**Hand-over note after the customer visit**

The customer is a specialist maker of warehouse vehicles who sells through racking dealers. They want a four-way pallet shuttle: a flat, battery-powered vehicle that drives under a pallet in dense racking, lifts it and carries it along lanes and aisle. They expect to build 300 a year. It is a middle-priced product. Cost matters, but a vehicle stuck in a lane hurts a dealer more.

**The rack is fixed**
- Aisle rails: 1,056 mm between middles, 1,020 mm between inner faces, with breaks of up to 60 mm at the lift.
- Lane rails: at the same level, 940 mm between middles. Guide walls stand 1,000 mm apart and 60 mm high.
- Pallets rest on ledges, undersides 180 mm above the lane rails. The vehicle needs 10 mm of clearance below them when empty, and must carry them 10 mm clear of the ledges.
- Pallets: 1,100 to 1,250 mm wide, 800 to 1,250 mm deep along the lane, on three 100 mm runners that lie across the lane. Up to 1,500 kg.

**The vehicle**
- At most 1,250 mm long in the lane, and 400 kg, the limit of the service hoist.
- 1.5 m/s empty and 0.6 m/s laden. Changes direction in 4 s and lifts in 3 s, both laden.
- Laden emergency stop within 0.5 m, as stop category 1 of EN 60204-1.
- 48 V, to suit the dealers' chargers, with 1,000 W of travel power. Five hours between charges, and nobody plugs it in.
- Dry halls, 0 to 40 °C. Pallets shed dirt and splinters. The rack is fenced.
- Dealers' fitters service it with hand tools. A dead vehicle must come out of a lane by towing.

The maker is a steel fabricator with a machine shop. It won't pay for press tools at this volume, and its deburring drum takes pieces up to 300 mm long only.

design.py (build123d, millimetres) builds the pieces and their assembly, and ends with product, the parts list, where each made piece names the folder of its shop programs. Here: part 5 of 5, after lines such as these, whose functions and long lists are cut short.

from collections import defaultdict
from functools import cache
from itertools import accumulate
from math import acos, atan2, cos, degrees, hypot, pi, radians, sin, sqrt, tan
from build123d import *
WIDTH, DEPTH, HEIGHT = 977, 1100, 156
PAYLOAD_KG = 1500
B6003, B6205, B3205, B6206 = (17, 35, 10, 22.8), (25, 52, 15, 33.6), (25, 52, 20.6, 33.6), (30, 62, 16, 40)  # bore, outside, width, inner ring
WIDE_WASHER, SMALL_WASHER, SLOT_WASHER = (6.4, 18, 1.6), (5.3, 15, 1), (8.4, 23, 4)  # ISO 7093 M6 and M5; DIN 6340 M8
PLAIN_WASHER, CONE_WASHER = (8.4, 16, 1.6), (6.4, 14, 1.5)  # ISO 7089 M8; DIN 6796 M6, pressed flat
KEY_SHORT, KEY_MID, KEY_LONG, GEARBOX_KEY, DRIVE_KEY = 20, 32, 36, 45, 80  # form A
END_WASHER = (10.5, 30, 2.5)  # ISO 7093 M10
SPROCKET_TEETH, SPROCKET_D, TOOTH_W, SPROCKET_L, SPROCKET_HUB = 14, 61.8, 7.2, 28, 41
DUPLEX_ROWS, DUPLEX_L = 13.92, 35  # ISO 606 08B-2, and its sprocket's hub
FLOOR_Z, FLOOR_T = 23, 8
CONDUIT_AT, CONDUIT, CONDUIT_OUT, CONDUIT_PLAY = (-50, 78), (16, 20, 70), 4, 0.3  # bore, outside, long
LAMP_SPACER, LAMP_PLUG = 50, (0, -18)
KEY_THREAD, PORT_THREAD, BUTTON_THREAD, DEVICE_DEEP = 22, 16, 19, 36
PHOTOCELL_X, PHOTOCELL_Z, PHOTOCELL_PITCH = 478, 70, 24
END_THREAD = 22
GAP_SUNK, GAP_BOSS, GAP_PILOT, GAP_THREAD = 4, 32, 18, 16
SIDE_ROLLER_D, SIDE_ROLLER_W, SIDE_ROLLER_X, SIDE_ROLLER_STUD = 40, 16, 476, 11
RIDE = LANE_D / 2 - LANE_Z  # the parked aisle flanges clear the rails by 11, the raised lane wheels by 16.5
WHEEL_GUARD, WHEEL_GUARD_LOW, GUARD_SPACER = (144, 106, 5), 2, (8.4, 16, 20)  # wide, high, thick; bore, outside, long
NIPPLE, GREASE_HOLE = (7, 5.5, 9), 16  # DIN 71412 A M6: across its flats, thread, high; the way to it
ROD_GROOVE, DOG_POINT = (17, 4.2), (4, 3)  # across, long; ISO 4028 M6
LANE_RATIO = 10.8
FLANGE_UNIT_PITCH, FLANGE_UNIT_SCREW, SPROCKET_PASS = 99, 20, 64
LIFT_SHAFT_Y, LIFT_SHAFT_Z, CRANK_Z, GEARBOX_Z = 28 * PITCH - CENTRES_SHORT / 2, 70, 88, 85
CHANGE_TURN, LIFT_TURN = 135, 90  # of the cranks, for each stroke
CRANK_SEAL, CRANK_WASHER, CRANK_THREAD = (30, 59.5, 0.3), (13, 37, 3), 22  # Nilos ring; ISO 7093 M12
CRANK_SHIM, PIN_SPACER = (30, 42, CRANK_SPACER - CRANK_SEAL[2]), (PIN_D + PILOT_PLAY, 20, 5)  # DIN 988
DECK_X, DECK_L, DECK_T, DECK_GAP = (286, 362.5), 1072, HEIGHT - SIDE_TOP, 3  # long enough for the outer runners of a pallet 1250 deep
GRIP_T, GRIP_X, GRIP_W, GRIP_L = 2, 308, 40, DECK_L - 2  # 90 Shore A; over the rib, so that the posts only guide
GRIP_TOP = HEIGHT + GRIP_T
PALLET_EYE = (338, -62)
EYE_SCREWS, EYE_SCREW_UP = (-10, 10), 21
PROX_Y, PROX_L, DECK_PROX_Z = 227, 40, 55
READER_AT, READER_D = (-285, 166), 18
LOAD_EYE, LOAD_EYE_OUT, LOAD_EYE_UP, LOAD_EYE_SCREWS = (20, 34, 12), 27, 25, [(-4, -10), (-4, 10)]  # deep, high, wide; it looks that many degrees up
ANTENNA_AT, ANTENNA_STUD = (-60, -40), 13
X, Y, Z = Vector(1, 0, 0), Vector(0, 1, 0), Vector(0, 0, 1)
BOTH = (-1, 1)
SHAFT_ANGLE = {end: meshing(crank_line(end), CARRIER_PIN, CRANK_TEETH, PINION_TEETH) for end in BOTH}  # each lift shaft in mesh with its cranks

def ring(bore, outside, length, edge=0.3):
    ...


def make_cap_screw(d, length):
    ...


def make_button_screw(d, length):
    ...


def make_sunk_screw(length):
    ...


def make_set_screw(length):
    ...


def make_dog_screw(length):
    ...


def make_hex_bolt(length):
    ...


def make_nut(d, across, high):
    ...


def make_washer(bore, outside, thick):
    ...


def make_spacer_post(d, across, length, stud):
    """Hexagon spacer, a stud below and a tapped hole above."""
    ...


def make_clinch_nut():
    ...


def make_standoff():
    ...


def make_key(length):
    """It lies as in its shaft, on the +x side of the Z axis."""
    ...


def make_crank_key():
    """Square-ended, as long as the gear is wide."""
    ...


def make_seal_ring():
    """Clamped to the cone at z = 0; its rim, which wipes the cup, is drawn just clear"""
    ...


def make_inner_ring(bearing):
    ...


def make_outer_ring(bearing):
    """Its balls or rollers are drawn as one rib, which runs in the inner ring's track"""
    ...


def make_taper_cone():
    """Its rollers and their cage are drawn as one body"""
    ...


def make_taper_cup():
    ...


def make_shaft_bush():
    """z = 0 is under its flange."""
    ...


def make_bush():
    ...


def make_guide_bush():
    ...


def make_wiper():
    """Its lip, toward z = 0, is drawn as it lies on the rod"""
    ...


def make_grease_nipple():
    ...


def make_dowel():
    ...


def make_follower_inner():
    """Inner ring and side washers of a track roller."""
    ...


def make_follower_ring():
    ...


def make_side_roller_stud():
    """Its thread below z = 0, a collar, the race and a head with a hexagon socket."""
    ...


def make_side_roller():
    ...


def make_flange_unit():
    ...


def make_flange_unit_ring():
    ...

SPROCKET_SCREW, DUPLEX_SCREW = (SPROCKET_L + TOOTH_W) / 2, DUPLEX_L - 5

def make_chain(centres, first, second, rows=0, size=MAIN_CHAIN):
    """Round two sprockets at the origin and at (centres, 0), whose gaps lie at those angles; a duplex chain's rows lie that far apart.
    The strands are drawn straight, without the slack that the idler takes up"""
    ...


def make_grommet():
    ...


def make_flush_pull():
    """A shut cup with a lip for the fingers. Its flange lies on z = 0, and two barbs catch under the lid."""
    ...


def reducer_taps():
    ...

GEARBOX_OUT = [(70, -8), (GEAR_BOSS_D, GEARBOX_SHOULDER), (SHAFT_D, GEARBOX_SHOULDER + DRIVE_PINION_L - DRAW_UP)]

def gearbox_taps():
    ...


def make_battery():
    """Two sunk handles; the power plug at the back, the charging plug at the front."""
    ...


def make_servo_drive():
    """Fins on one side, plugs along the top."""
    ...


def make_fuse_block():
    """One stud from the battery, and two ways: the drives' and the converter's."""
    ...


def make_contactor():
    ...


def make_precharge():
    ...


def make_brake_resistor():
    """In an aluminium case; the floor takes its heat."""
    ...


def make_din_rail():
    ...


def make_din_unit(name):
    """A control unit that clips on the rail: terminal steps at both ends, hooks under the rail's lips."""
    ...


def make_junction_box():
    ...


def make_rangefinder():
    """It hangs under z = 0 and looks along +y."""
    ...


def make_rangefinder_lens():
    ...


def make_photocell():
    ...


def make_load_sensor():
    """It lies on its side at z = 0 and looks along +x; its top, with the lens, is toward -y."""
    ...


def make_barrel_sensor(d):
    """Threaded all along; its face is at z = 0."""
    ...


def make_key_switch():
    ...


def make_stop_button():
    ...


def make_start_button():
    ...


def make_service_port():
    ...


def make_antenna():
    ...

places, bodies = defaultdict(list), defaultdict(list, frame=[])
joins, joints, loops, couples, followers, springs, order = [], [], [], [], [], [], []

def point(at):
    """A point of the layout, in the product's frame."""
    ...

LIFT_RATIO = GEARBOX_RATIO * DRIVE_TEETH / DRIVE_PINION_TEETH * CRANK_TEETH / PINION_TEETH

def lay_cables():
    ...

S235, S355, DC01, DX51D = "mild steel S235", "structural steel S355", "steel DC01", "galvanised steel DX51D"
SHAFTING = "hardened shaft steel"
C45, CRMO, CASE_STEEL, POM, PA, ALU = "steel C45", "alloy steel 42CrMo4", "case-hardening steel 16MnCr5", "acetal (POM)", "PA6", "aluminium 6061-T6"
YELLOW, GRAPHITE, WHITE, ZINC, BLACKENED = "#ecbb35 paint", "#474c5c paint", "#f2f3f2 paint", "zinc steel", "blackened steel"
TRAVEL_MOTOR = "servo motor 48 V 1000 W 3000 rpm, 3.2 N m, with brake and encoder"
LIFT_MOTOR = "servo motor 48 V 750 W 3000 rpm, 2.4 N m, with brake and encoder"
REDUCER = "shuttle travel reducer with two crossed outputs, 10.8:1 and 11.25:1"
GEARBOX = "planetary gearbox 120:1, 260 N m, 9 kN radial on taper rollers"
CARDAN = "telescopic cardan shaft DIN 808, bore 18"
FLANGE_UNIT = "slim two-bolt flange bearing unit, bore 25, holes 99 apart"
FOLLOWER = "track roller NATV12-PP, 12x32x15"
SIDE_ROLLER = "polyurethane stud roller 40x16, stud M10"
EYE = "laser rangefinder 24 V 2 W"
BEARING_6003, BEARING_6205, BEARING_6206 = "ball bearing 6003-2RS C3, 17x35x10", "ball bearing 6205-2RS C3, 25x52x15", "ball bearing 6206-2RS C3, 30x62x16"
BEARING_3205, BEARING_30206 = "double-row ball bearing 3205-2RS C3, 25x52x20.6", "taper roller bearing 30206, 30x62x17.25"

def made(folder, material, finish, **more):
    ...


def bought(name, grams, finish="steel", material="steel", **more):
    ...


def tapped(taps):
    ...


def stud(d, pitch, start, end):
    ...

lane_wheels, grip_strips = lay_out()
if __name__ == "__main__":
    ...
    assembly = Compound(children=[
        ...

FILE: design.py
        *[at * make_chain(2 * LIFT_SHAFT_Y, SHAFT_ANGLE[-1], SHAFT_ANGLE[-1], DUPLEX_ROWS) for at in places["Lift chain"]],  # Lift chain
        *[at * make_outer_ring(B6003) for at in places["Bearing 6003 outer"]],  # Bearing 6003 outer
        *[at * make_inner_ring(B6003) for at in places["Bearing 6003 inner"]],  # Bearing 6003 inner
        *[at * make_outer_ring(B6205) for at in places["Bearing 6205 outer"]],  # Bearing 6205 outer
        *[at * make_inner_ring(B6205) for at in places["Bearing 6205 inner"]],  # Bearing 6205 inner
        *[at * make_outer_ring(B3205) for at in places["Bearing 3205 outer"]],  # Bearing 3205 outer
        *[at * make_inner_ring(B3205) for at in places["Bearing 3205 inner"]],  # Bearing 3205 inner
        *[at * make_outer_ring(B6206) for at in places["Bearing 6206 outer"]],  # Bearing 6206 outer
        *[at * make_inner_ring(B6206) for at in places["Bearing 6206 inner"]],  # Bearing 6206 inner
        *[at * make_taper_cup() for at in places["Bearing 30206 outer"]],  # Bearing 30206 outer
        *[at * make_taper_cone() for at in places["Bearing 30206 inner"]],  # Bearing 30206 inner
        *[at * make_seal_ring() for at in places["Seal ring"]],  # Seal ring
        *[at * make_shaft_bush() for at in places["Shaft bush"]],  # Shaft bush
        *[at * make_washer(*WIDE_WASHER) for at in places["Wide washer"]],  # Wide washer
        *[at * make_washer(*SMALL_WASHER) for at in places["Small washer"]],  # Small washer
        *[at * make_washer(*SLOT_WASHER) for at in places["Slot washer"]],  # Slot washer
        *[at * make_washer(*CONE_WASHER) for at in places["Spring washer"]],  # Spring washer
        *[at * make_washer(*CRANK_WASHER) for at in places["Crank washer"]],  # Crank washer
        *[at * ring(*GUARD_SPACER) for at in places["Guard spacer"]],  # Guard spacer
        *[at * make_dog_screw(16) for at in places["Dog screw"]],  # Dog screw
        *[at * make_hex_bolt(25) for at in places["Bolt M8x25"]],  # Bolt M8x25
        *[at * make_flange_unit() for at in places["Flange unit"]],  # Flange unit
        *[at * make_flange_unit_ring() for at in places["Flange unit ring"]],  # Flange unit ring
        *[at * make_bush() for at in places["Bush"]],  # Bush
        *[at * make_guide_bush() for at in places["Guide bush"]],  # Guide bush
        *[at * make_wiper() for at in places["Wiper"]],  # Wiper
        *[at * make_grease_nipple() for at in places["Grease nipple"]],  # Grease nipple
        *[at * make_dowel() for at in places["Dowel"]],  # Dowel
        *[at * make_follower_inner() for at in places["Follower inner"]],  # Follower inner
        *[at * make_follower_ring() for at in places["Follower roller"]],  # Follower roller
        *[at * make_side_roller_stud() for at in places["Side roller stud"]],  # Side roller stud
        *[at * make_side_roller() for at in places["Side roller"]],  # Side roller
        *[at * make_key(KEY_SHORT) for at in places["Key 8x7x20"]],  # Key 8x7x20
        *[at * make_crank_key() for at in places["Key 8x7x22"]],  # Key 8x7x22
        *[at * make_key(KEY_MID) for at in places["Key 8x7x32"]],  # Key 8x7x32
        *[at * make_key(KEY_LONG) for at in places["Key 8x7x36"]],  # Key 8x7x36
        *[at * make_key(GEARBOX_KEY) for at in places["Key 8x7x45"]],  # Key 8x7x45
        *[at * make_key(DRIVE_KEY) for at in places["Key 8x7x80"]],  # Key 8x7x80
        *[at * make_washer(*CRANK_SHIM) for at in places["Shim ring"]],  # Shim ring
        *[at * make_grommet() for at in places["Grommet"]],  # Grommet
        *[at * ring(*CONDUIT) for at in places["Conduit"]],  # Conduit
        *[at * make_flush_pull() for at in places["Flush pull"]],  # Flush pull
        *[at * make_battery() for at in places["Battery"]],  # Battery
        *[at * make_servo_drive() for at in places["Servo drive"]],  # Servo drive
        *[at * make_fuse_block() for at in places["Fuse block"]],  # Fuse block
        *[at * make_contactor() for at in places["Contactor"]],  # Contactor
        *[at * make_precharge() for at in places["Precharge relay"]],  # Precharge relay
        *[at * make_brake_resistor() for at in places["Brake resistor"]],  # Brake resistor
        *[at * make_din_rail() for at in places["DIN rail"]],  # DIN rail
        *[at * make_din_unit("PLC") for at in places["PLC"]],  # PLC
        *[at * make_din_unit("Safety relay") for at in places["Safety relay"]],  # Safety relay
        *[at * make_din_unit("Radio") for at in places["Radio"]],  # Radio
        *[at * make_din_unit("Converter") for at in places["Converter"]],  # Converter
        *[at * make_junction_box() for at in places["Junction box"]],  # Junction box
        *[at * make_rangefinder() for at in places["Rangefinder"]],  # Rangefinder
        *[at * make_rangefinder_lens() for at in places["Rangefinder lens"]],  # Rangefinder lens
        *[at * make_photocell() for at in places["Photocell"]],  # Photocell
        *[at * make_barrel_sensor(8) for at in places["Proximity switch"]],  # Proximity switch
        *[at * make_barrel_sensor(12) for at in places["Pallet sensor"]],  # Pallet sensor
        *[at * make_load_sensor() for at in places["Load sensor"]],  # Load sensor
        *[at * make_barrel_sensor(READER_D) for at in places["Tag reader"]],  # Tag reader
        *[at * make_key_switch() for at in places["Key switch"]],  # Key switch
        *[at * make_stop_button() for at in places["Stop button"]],  # Stop button
        *[at * make_start_button() for at in places["Start button"]],  # Start button
        *[at * make_service_port() for at in places["Service port"]],  # Service port
        *[at * make_antenna() for at in places["Antenna"]],  # Antenna
        *[at * make_nut(KEY_THREAD, KEY_THREAD + 3, 4) for at in places["Panel nut M22"]],  # Panel nut M22
        *[at * make_nut(BUTTON_THREAD, BUTTON_THREAD + 3, 4) for at in places["Panel nut M19"]],  # Panel nut M19
        *[at * make_nut(PORT_THREAD, PORT_THREAD + 3, 4) for at in places["Panel nut M16"]],  # Panel nut M16
        *[at * make_spacer_post(4, 7, LAMP_SPACER, 8) for at in places["Spacer M4x50"]],  # Spacer M4x50
        *[at * make_standoff() for at in places["Standoff"]],  # Standoff
        *[at * make_clinch_nut() for at in places["Clinch nut"]],  # Clinch nut
        *[at * make_washer(*END_WASHER) for at in places["End washer"]],  # End washer
        *[at * make_washer(8.4, 22, 2) for at in places["Gap washer"]],  # Gap washer
        *[at * make_washer(*PLAIN_WASHER) for at in places["Washer M8"]],  # Washer M8
        *[at * make_nut(READER_D, 24, 4) for at in places["Nut M18x1"]],  # Nut M18x1
        *[at * make_nut(GAP_THREAD, 24, 14.8) for at in places["Nut M16"]],  # Nut M16
        *[at * make_nut(12, 18, 6) for at in places["Nut M12x1"]],  # Nut M12x1
        *[at * make_nut(8, 13, 4) for at in places["Nut M8x1"]],  # Nut M8x1
        *[at * make_cap_screw(5, 20) for at in places["Black screw M5x20"]],  # Black screw M5x20
        *[at * make_cap_screw(6, 20) for at in places["Black screw M6x20"]],  # Black screw M6x20
        *[at * make_button_screw(4, 6) for at in places["Button screw M4x6"]],  # Button screw M4x6
        *[at * make_button_screw(5, 8) for at in places["Button screw M5x8"]],  # Button screw M5x8
        *[at * make_button_screw(5, 10) for at in places["Button screw M5x10"]],  # Button screw M5x10
        *[at * make_button_screw(6, 25) for at in places["Button screw M6x25"]],  # Button screw M6x25
        *[at * make_button_screw(8, 16) for at in places["Button screw M8x16"]],  # Button screw M8x16
        *[at * make_button_screw(8, 20) for at in places["Button screw M8x20"]],  # Button screw M8x20
        *[at * make_button_screw(8, 35) for at in places["Button screw M8x35"]],  # Button screw M8x35
        *[at * make_button_screw(10, 20) for at in places["Button screw M10x20"]],  # Button screw M10x20
        *[at * make_cap_screw(3, 6) for at in places["Screw M3x6"]],  # Screw M3x6
        *[at * make_cap_screw(4, 8) for at in places["Screw M4x8"]],  # Screw M4x8
        *[at * make_cap_screw(4, 10) for at in places["Screw M4x10"]],  # Screw M4x10
        *[at * make_cap_screw(4, 20) for at in places["Screw M4x20"]],  # Screw M4x20
        *[at * make_cap_screw(5, 10) for at in places["Screw M5x10"]],  # Screw M5x10
        *[at * make_cap_screw(5, 12) for at in places["Screw M5x12"]],  # Screw M5x12
        *[at * make_cap_screw(5, 16) for at in places["Screw M5x16"]],  # Screw M5x16
        *[at * make_cap_screw(6, 10) for at in places["Screw M6x10"]],  # Screw M6x10
        *[at * make_cap_screw(6, 20) for at in places["Screw M6x20"]],  # Screw M6x20
        *[at * make_cap_screw(6, 30) for at in places["Screw M6x30"]],  # Screw M6x30
        *[at * make_cap_screw(8, 20) for at in places["Screw M8x20"]],  # Screw M8x20
        *[at * make_cap_screw(8, 25) for at in places["Screw M8x25"]],  # Screw M8x25
        *[at * make_cap_screw(10, 20) for at in places["Screw M10x20"]],  # Screw M10x20
        *[at * make_cap_screw(10, 25) for at in places["Screw M10x25"]],  # Screw M10x25
        *[at * make_cap_screw(12, 20) for at in places["Screw M12x20"]],  # Screw M12x20
        *[at * make_set_screw(8) for at in places["Set screw M6x8"]],  # Set screw M6x8
        *[at * make_sunk_screw(12) for at in places["Sunk screw M5x12"]],  # Sunk screw M5x12
        *[at * make_sunk_screw(16) for at in places["Sunk screw M5x16"]],  # Sunk screw M5x16
    ])
    product = {
        "name": "Four-way pallet shuttle",
        "yearly": 300,
        "pieces": {
            "Floor": made("floor", S235, GRAPHITE, threads=[{"male": False, "d": READER_D, "pitch": 1, "from": [*READER_AT, FLOOR_T], "to": [*READER_AT, 0]}]),
            "Gear pan": made("gear_pan", DC01, GRAPHITE),
            "Partition": made("partition", S235, GRAPHITE),
            "Side plate": made("side_plate", S235, GRAPHITE),
            "End plate": made("end_plate", S235, GRAPHITE),
            "Rod lug": made("rod_lug", S235, GRAPHITE),
            "Lifting lug": made("lifting_lug", S235, GRAPHITE),
            "Panel lug": made("panel_lug", S235, GRAPHITE),
            "Cover rail": made("cover_rail", S235, ZINC),
            "Front cover": made("front_cover", DC01, YELLOW),
            "Battery lid": made("battery_lid", DC01, YELLOW),
            "Rear cover": made("rear_cover", DC01, YELLOW),
            "Side cover": made("side_cover", DC01, YELLOW),
            "Fascia": made("fascia", DC01, YELLOW),
            "Fascia top": made("fascia_top", DC01, YELLOW),
            "Fascia lug": made("fascia_lug", S235, YELLOW),
            "Lamp panel": made("lamp_panel", DC01, "#b4bbd6 paint"),
            "Lamp window": made("lamp_window", "acrylic", "#6fdcff plastic"),
            "Lamp board": made("lamp_board", "FR4", "green plastic"),
            "Aisle hub": made("aisle_hub", S235, WHITE),
            "Aisle tyre": made("aisle_tyre", "TPU", "#9d958a plastic"),
            "Gap hub": made("gap_hub", S235, WHITE),
            "Gap tyre": made("gap_tyre", "TPU", "#c4bd96 plastic"),
            "Lane hub": made("lane_hub", S235, WHITE),
            "Lane tyre": made("lane_tyre", "TPU", "#c4bd96 plastic"),
            "Gap pin": made("gap_pin", CRMO, BLACKENED),
            "Aisle housing": made("aisle_housing", C45, BLACKENED),
            "Lane housing": made("lane_housing", C45, BLACKENED),
            "Aisle axle": made("aisle_axle", CRMO, BLACKENED),
            "Idle axle": made("idle_axle", CRMO, BLACKENED),
            "Driven axle": made("driven_axle", CRMO, BLACKENED),
            "Cardan axle": made("cardan_axle", CRMO, BLACKENED),
            "Aisle shaft": made("aisle_shaft", C45, "steel"),
            "Lift shaft": made("lift_shaft", CRMO, "steel"),
            "Rear lift shaft": made("rear_lift_shaft", CRMO, "steel"),
            "Aisle spacer": made("aisle_spacer", C45, BLACKENED),
            "Lane spacer": made("lane_spacer", C45, BLACKENED),
            "Aisle tube": made("aisle_tube", C45, BLACKENED),
            "Lane tube": made("lane_tube", C45, BLACKENED),
            "Crank tube": made("crank_tube", C45, BLACKENED),
            "Short post": made("short_post", C45, BLACKENED),
            "Long post": made("long_post", C45, BLACKENED),
            "Wheel post": made("wheel_post", C45, BLACKENED),
            "Short idler": made("short_idler", POM, "white plastic"),
            "Long idler": made("long_idler", POM, "white plastic"),
            "Wheel idler": made("wheel_idler", POM, "white plastic"),
            "Carrier": made("carrier", S355, GRAPHITE),
            "Yoke": made("yoke", CRMO, BLACKENED),
            "Guide block": made("guide_block", S235, ZINC),
            "Guide rod": made("guide_rod", SHAFTING, "steel"),
            "Chain guard": made("chain_guard", DX51D, ZINC),
            "Wheel guard": made("wheel_guard", S235, GRAPHITE),
            "Wheel trough": made("wheel_trough", DX51D, ZINC),
            "Roller lug": made("roller_lug", S235, GRAPHITE),
            "Crank block": made("crank_block", C45, BLACKENED),
            "Crankshaft": made("crankshaft", CRMO, BLACKENED),
            "Crank gear": made("crank_gear", CASE_STEEL, BLACKENED),
            "Pinion": made("pinion", CASE_STEEL, BLACKENED),
            "Drive gear": made("drive_gear", CASE_STEEL, BLACKENED),
            "Drive pinion": made("drive_pinion", CASE_STEEL, BLACKENED),
            "Roller pin": made("roller_pin", CRMO, "steel"),
            "Deck pin": made("deck_pin", CRMO, "steel"),
            "Pin spacer": made("pin_spacer", C45, BLACKENED),
            "Gearbox bracket": made("gearbox_bracket", S235, ZINC),
            "Tensioner bracket": made("tensioner_bracket", S235, ZINC),
            "Shaft bracket": made("shaft_bracket", S235, ZINC),
            "Deck": made("deck", S355, YELLOW, threads=[{"male": False, "d": 12, "pitch": 1, "from": [*PALLET_EYE, DECK_T], "to": [*PALLET_EYE, 0]}]),
            "Deck rib": made("deck_rib", S355, YELLOW),
            "Wear pad": made("wear_pad", "wear steel 450 HB", BLACKENED),
            "Deck post": made("deck_post", C45, BLACKENED),
            "Post block": made("post_block", S235, ZINC),
            "Deck spring": made("deck_spring", "spring steel", ZINC),
            "Grip strip": made("grip_strip", "rubber NBR", "black rubber"),
            "Tray": made("tray", DX51D, ZINC),
            "Hub board": made("hub_board", "FR4", "green plastic"),
            "Eye bracket": made("eye_bracket", S235, "black paint"),
            "Load bracket": made("load_bracket", DX51D, ZINC),
            "Cable shelf": made("cable_shelf", DX51D, ZINC),
            "Charge base": made("charge_base", "phenolic laminate", "#5a3a22 plastic"),
            "Charge pad": made("charge_pad", "copper", "copper"),
            "Charge sleeve": made("charge_sleeve", "copper", "copper"),
            "Travel motor": bought(TRAVEL_MOTOR, 3700, "black paint"),
            "Travel rotor": bought(TRAVEL_MOTOR, 900),
            "Lift motor": bought(LIFT_MOTOR, 3100, "black paint"),
            "Lift rotor": bought(LIFT_MOTOR, 900),
            "Travel reducer": bought(REDUCER, 10500, "#3d5f8f paint", threads=tapped(reducer_taps())),
            "Reducer input": bought(REDUCER, 600),
            "Aisle output": bought(REDUCER, 900),
            "Lane output": bought(REDUCER, 500),
            "Lift gearbox": bought(GEARBOX, 4600, "#3d5f8f paint", threads=tapped(gearbox_taps())),
            "Gearbox input": bought(GEARBOX, 700),
            "Gearbox output": bought(GEARBOX, 1300, threads=tapped([(10, (0, 0, GEARBOX_OUT[-1][1]), Z, END_THREAD)])),
            "Cardan yoke": bought(CARDAN, 170),
            "Cardan cross": bought(CARDAN, 50),
            "Short cardan sleeve": bought(CARDAN, 290),
            "Long cardan sleeve": bought(CARDAN, 900),
            "Cardan spline": bought(CARDAN, 240),
            "Spring pin": bought("spring pin ISO 8752 6x35", 5, BLACKENED),
            "Sprocket": bought("sprocket 08B-1, 14 teeth, bore 25 with keyway", 230, BLACKENED, threads=tapped([(6, (0, SPROCKET_HUB / 2, SPROCKET_SCREW), Y, 8)])),
            "Twin sprocket": bought("double simplex sprocket 08B-1, 14 teeth, bore 25 with keyway", 290, BLACKENED, threads=tapped([(6, (0, SPROCKET_HUB / 2, SPROCKET_L / 2), Y, 8)])),
            "Long aisle chain": bought("roller chain 08B-1, 86 links", 760, BLACKENED),
            "Short aisle chain": bought("roller chain 08B-1, 44 links", 390, BLACKENED),
            "Lane chain": bought("roller chain 08B-1, 50 links", 440, BLACKENED),
            "Plate wheel": bought("weld-on plate wheel 06B-1, 28 teeth, bore 70", 65, "steel", S355),
            "Wheel chain": bought("roller chain 06B-1, 86 links", 340, BLACKENED),
            "Duplex sprocket": bought("sprocket 08B-2, 14 teeth, bore 25 with keyway", 320, BLACKENED, threads=tapped([(6, (0, SPROCKET_HUB / 2, DUPLEX_SCREW), Y, 8)])),
            "Timing sprocket": bought("sprocket 08B-2, 14 teeth, quenched and tempered, bore 34 H8", 240, BLACKENED),
            "Locking bush": bought("keyless locking bush 25x34x41, 380 N m, with six clamp screws M6", 300),
            "Lift chain": bought("roller chain 08B-2, 126 links", 2160, BLACKENED),
            "Bearing 6003 outer": bought(BEARING_6003, 26),
            "Bearing 6003 inner": bought(BEARING_6003, 13),
            "Bearing 6205 outer": bought(BEARING_6205, 85),
            "Bearing 6205 inner": bought(BEARING_6205, 45),
            "Bearing 3205 outer": bought(BEARING_3205, 115),
            "Bearing 3205 inner": bought(BEARING_3205, 60),
            "Bearing 6206 outer": bought(BEARING_6206, 130),
            "Bearing 6206 inner": bought(BEARING_6206, 70),
            "Bearing 30206 outer": bought(BEARING_30206, 80),
            "Bearing 30206 inner": bought(BEARING_30206, 150),
            "Seal ring": bought("Nilos sealing ring 30206 AV", 6, ZINC),
            "Shaft bush": bought("flanged bush 25x28x11.5, steel-backed PTFE", 14),
            "Wide washer": bought("washer ISO 7093 M6", 3, ZINC),
            "Small washer": bought("washer ISO 7093 M5", 1, ZINC),
            "Slot washer": bought("heavy washer DIN 6340 M8", 11, BLACKENED),
            "Spring washer": bought("conical spring washer DIN 6796 M6", 1, BLACKENED, "spring steel"),
            "Crank washer": bought("washer ISO 7093 M12", 22, ZINC),
            "Guard spacer": bought("steel spacer 8.4x16x20", 23, ZINC),
            "Dog screw": bought("set screw ISO 4028 M6x16, dog point", 2, BLACKENED, threads=[stud(6, 1, 0, DOG_POINT[1] - 16)]),
            "Bolt M8x25": {"bought": "ISO4017 M8x25"},
            "Flange unit": bought(FLANGE_UNIT, 520, "#3d5f8f paint"),
            "Flange unit ring": bought(FLANGE_UNIT, 130, threads=tapped([(6, (0, 17, FLANGE_UNIT_SCREW), Y, 4.5)])),
            "Bush": bought("sintered bronze bush 20x26x20", 30, "bronze", "sintered bronze"),
            "Guide bush": bought("wrapped bush ISO 3547 20x23x15, steel-backed POM with grease pockets, 70 MPa sliding", 10),
            "Wiper": bought("rod wiper 20x26x4, NBR lip in a steel case", 3, "black rubber", "rubber NBR"),
            "Grease nipple": bought("grease nipple DIN 71412 A M6x1", 3, ZINC, threads=[stud(6, 1, 0, -NIPPLE[1])]),
            "Dowel": {"bought": "ISO2338 8x24"},
            "Follower inner": bought(FOLLOWER, 20),
            "Follower roller": bought(FOLLOWER, 50),
            "Side roller stud": bought(SIDE_ROLLER, 55, threads=[stud(10, 1.5, 0, -SIDE_ROLLER_STUD)]),
            "Side roller": bought(SIDE_ROLLER, 45, "black plastic", "TPU"),
            "Key 8x7x20": bought("parallel key DIN 6885 A 8x7x20", 8),
            "Key 8x7x22": bought("parallel key DIN 6885 B 8x7x22", 10),
            "Key 8x7x32": bought("parallel key DIN 6885 A 8x7x32", 13),
            "Key 8x7x36": bought("parallel key DIN 6885 A 8x7x36", 15),
            "Key 8x7x45": bought("parallel key DIN 6885 A 8x7x45", 19),
            "Key 8x7x80": bought("parallel key DIN 6885 A 8x7x80", 34),
            "Shim ring": bought("shim ring DIN 988 30x42x1.7", 9),
            "Grommet": bought("grommet 30/24 for a 12 mm wall", 7, "black rubber", "rubber"),
            "Conduit": bought("rigid conduit EN 61386, 20x2, 70 long", 11, "#8d9196 plastic", "PVC"),
            "Flush pull": bought("snap-in flush pull 32x76, for 2 mm sheet", 14, "black plastic", PA),
            "Battery": bought("LiFePO4 battery pack 48 V 30 Ah, 90 A peak, with BMS, thermistor and a fused, switched charge port", 16000, "#2c4f86 paint"),
            "Servo drive": bought("servo drive 48 V, 30 A, 80 A peak, with 24 V logic supply, brake output, chopper and safe torque off", 650, "#202226 paint", ALU),
            "Fuse block": bought("two-way fuse block 58 V, with 60 A and 5 A fuses", 120, "black plastic", PA),
            "Contactor": bought("DC contactor 100 A, coil 24 V", 380, "black plastic", PA),
            "Precharge relay": bought("precharge relay 48 V with a 33 ohm resistor, coil 24 V", 110, "black plastic", PA),
            "Brake resistor": bought("brake resistor 1 ohm 150 W, 3 kW for 2 s, with thermal switch", 450, "aluminium", ALU),
            "DIN rail": bought("top-hat rail EN 60715 35x7.5", 80, ZINC),
            "PLC": bought("PLC 24 V 12 W with CAN and Ethernet", 420, "#4b555e plastic", PA),
            "Safety relay": bought("two-channel safety relay 24 V, with contacts delayed by 2 s", 180, "#e8c020 plastic", PA),
            "Radio": bought("Wi-Fi client 2.4 and 5.8 GHz, 24 V 5 W", 260, "#d0d3d6 plastic", PA),
            "Converter": bought("DC-DC converter 48 V to 24 V 120 W, with remote on", 510, "#9aa0a6 plastic", PA),
            "Junction box": bought("CAN I/O box, 8 x M8, 24 V", 150, "black plastic", PA),
            "Rangefinder": bought(EYE, 60, "#e4e6e8 plastic", PA, threads=tapped([(4, (x, 0, 0), Z, 8) for x in EYE_SCREWS])),
            "Rangefinder lens": bought(EYE, 1, "#8c1c38 plastic", "acrylic"),
            "Photocell": bought("photoelectric sensor 24 V 1 W", 25, "black plastic", PA, threads=tapped([(5, (0, s * PHOTOCELL_PITCH / 2, 0), -Z, 10) for s in BOTH])),
            "Proximity switch": bought("inductive proximity switch M8x1, 4 mm range, 24 V", 15, threads=[stud(8, 1, 0, PROX_L - 4)]),
            "Pallet sensor": bought("diffuse photoelectric sensor M12x1, 24 V", 25, threads=[stud(12, 1, 0, PROX_L - 4)]),
            "Load sensor": bought("laser distance sensor 24 V 1 W, 2 m", 20, "black plastic", PA, threads=tapped([(3, (*p, 0), -Z, 6) for p in LOAD_EYE_SCREWS])),
            "Tag reader": bought("RFID read head M18x1, 24 V 1 W", 45, threads=[stud(READER_D, 1, 0, PROX_L - 4)]),
            "Key switch": bought("22 mm selector switch with key lever, 24 V", 45, "black plastic", PA, threads=[stud(KEY_THREAD, 1, 0, -14)]),
            "Stop button": bought("22 mm emergency stop button, two channels, 24 V", 45, "red plastic", PA, threads=[stud(KEY_THREAD, 1, 0, -14)]),
            "Start button": bought("19 mm lit push button 24 V", 20, "white plastic", PA, threads=[stud(BUTTON_THREAD, 1, 0, -14)]),
            "Service port": bought("16 mm panel socket, service port", 15, "black plastic", PA, threads=[stud(PORT_THREAD, 1, 0, -14)]),
            "Antenna": bought("puck antenna 2.4 and 5.8 GHz", 35, "black plastic", PA, threads=[stud(12, 1, 0, -ANTENNA_STUD)]),
            "Panel nut M22": bought("panel nut M22x1", 4, threads=[{**stud(KEY_THREAD, 1, 0, 4), "male": False}]),
            "Panel nut M19": bought("panel nut M19x1", 4, threads=[{**stud(BUTTON_THREAD, 1, 0, 4), "male": False}]),
            "Panel nut M16": bought("panel nut M16x1", 4, threads=[{**stud(PORT_THREAD, 1, 0, 4), "male": False}]),
            "Spacer M4x50": bought("hexagon spacer M4x50, male and female", 16, threads=[stud(4, 0.7, 0, -8), *tapped([(4, (0, 0, LAMP_SPACER), Z, 7)])]),
            "Standoff": {"bought": "STANDOFF M3x12"},
            "Clinch nut": {"bought": "CLINCH M4"},
            "End washer": bought("washer ISO 7093 M10", 12, ZINC),
            "Gap washer": bought("washer 8.4x22x2", 5, ZINC),
            "Washer M8": {"bought": "ISO7089 M8"},
            "Nut M18x1": bought("lock nut M18x1", 8, threads=[{**stud(READER_D, 1, 0, 4), "male": False}]),
            "Nut M16": {"bought": "ISO4032 M16"},
            "Nut M12x1": {"bought": "ISO4035 M12x1"},
            "Nut M8x1": {"bought": "ISO4035 M8x1"},
            "Black screw M5x20": {"bought": "ISO4762 M5x20", "finish": BLACKENED},
            "Black screw M6x20": {"bought": "ISO4762 M6x20", "finish": BLACKENED},
            "Button screw M4x6": {"bought": "ISO7380 M4x6"},
            "Button screw M5x8": {"bought": "ISO7380 M5x8"},
            "Button screw M5x10": {"bought": "ISO7380 M5x10"},
            "Button screw M6x25": {"bought": "ISO7380 M6x25"},
            "Button screw M8x16": {"bought": "ISO7380 M8x16"},
            "Button screw M8x20": {"bought": "ISO7380 M8x20"},
            "Button screw M8x35": {"bought": "ISO7380 M8x35"},
            "Button screw M10x20": {"bought": "ISO7380 M10x20"},
            "Screw M3x6": {"bought": "ISO4762 M3x6"},
            "Screw M4x8": {"bought": "ISO4762 M4x8"},
            "Screw M4x10": {"bought": "ISO4762 M4x10"},
            "Screw M4x20": {"bought": "ISO4762 M4x20"},
            "Screw M5x10": {"bought": "ISO4762 M5x10"},
            "Screw M5x12": {"bought": "ISO4762 M5x12"},
            "Screw M5x16": {"bought": "ISO4762 M5x16"},
            "Screw M6x10": {"bought": "ISO4762 M6x10"},

            "Screw M6x20": {"bought": "ISO4762 M6x20"},
            "Screw M6x30": {"bought": "ISO4762 M6x30"},
            "Screw M8x20": {"bought": "ISO4762 M8x20"},
            "Screw M8x25": {"bought": "ISO4762 M8x25"},
            "Screw M10x20": {"bought": "ISO4762 M10x20"},
            "Screw M10x25": {"bought": "ISO4762 M10x25"},
            "Screw M12x20": {"bought": "ISO4762 M12x20"},
            "Set screw M6x8": {"bought": "ISO4026 M6x8"},
            "Sunk screw M5x12": {"bought": "ISO10642 M5x12"},
            "Sunk screw M5x16": {"bought": "ISO10642 M5x16"},
        },
        "bodies": bodies,
        "joins": joins,
        "joints": joints,
        "loops": loops,
        "couples": couples,
        "followers": followers,
        "springs": springs,
        "rolls": {"along": [0, 1, 0], "wheels": lane_wheels, "driven_by": "right lane wheel 3"},  # with the carriers up it also rolls along X
        # Travel: 3.2 N m (9.6 peak) at 3000 rpm, 92% efficient; both wheel sets run at 1.74 m/s, and laden at 0.75.
        # The one motor drives the aisle too (33 N m, 99 peak), which is listed as following the lane output
        # Lift: the drive holds the motor to its rated 20 A and 2.4 N m. That is 259 N m at the gearbox (90%), within its rating, and through 377:1 at 80% 720 at the cranks.
        # With friction the rated load asks 490 N m to raise the decks and 525 to change direction: 185 N m at the gearbox, a service factor of 1.4.
        "drives": [
            {"joint": "lane travel", "by": ["Travel motor-1", "Travel rotor-1"], "rated": 31, "peak": 95, "speed": 3000 * 6 / LANE_RATIO, "brake": True},
            {"joint": "lift", "by": ["Lift motor-1", "Lift rotor-1"], "rated": 720, "peak": 720, "speed": 3000 * 6 / LIFT_RATIO, "brake": True},
        ],
        "tools": [{"on": grip, "at": point((side * GRIP_X, 0, GRIP_TOP)), "payload_kg": PAYLOAD_KG / 2} for side, grip in zip(BOTH, grip_strips)],
        "carries": [{"on": grip_strips, "newtons": round(PAYLOAD_KG * 9.81)}],
        # 48 V: battery (30 A, 90 A peak), 60 A fuse, contactor (16 mm2), then a 10 mm2 pair to each servo drive.
        # The precharge relay bridges the contactor through 33 ohms (1.6 A) until the drives' links are full. The travel drive's chopper
        # burns in the brake resistor what a full battery refuses, from either motor. The pads are dead until the battery's charge port finds a charger.
        # 24 V: 120 W converter (5 A) behind its own 5 A fuse, switched on by the key; the hub board splits it into fused branches and carries the CAN bus.
        # One branch (red) feeds both drives' logic, encoders, switches and brakes, so that they stay awake when the contactor is open.
        # Travel motor (26 A, 78 A peak) and lift motor (limited to 20 A), with their 24 V brakes: orange 4 mm2 cables from drives 1 and 2.
        # Their encoders: green cables to the same drives. The PLC sets both over CAN (violet), and reads the BMS.
        # Stop button: two channels (red) to the safety relay, which the PLC also trips when the fence gate's signal stays away from the radio.
        # Stop category 1: at once the drives brake at full torque (1.5 m from 1.74 m/s, 0.3 m from the laden speed); 2 s later the relay takes
        # both drives' torque off (grey, two channels) and drops contactor and precharge relay; the brakes close at rest.
        # Carrier switches and the right deck-down switch: inputs of the lift drive.
        # Deck-up and left deck-down switch, pallet sensors, side rangefinders and the tag reader, which names each crossing and slot: inputs of the PLC (black).
        # Lamps, start button, port, rangefinder and load sensor of each face: its I/O box, on a 24 V and CAN trunk from the hub.
        # Rescue: 24 V fed in at either service port wakes the controls and opens the travel brake, and the vehicle is towed by a slot in its floor.
        # A cable of several cores is drawn as one, without its plugs and ties
        "cables": lay_cables(),
        "order": order,
        "show": [
            {"move": {"lane travel": -450}, "seconds": 1.4},  # along the lane, under the pallet; the aisle wheels turn too
            {"move": {"lift": LIFT_TURN}, "seconds": 1},  # decks up
            {"move": {"lane travel": 0}, "seconds": 1.4},  # out to the aisle
            {"move": {"lift": -CHANGE_TURN}, "seconds": 2},  # decks down, carriers up: on to the aisle wheels
            {"move": {"lift": 0}, "seconds": 1.2},
        ],
        # The body is WIDTH x DEPTH x HEIGHT; the size as drawn is over the side rollers, and from the lane rails to the grip strips.
        "spec": {"size": [2 * SIDE_ROLLER_X + SIDE_ROLLER_D, DEPTH, GRIP_TOP + RIDE], "grams": 320000, "volts": 48, "watts": 1000},
    }
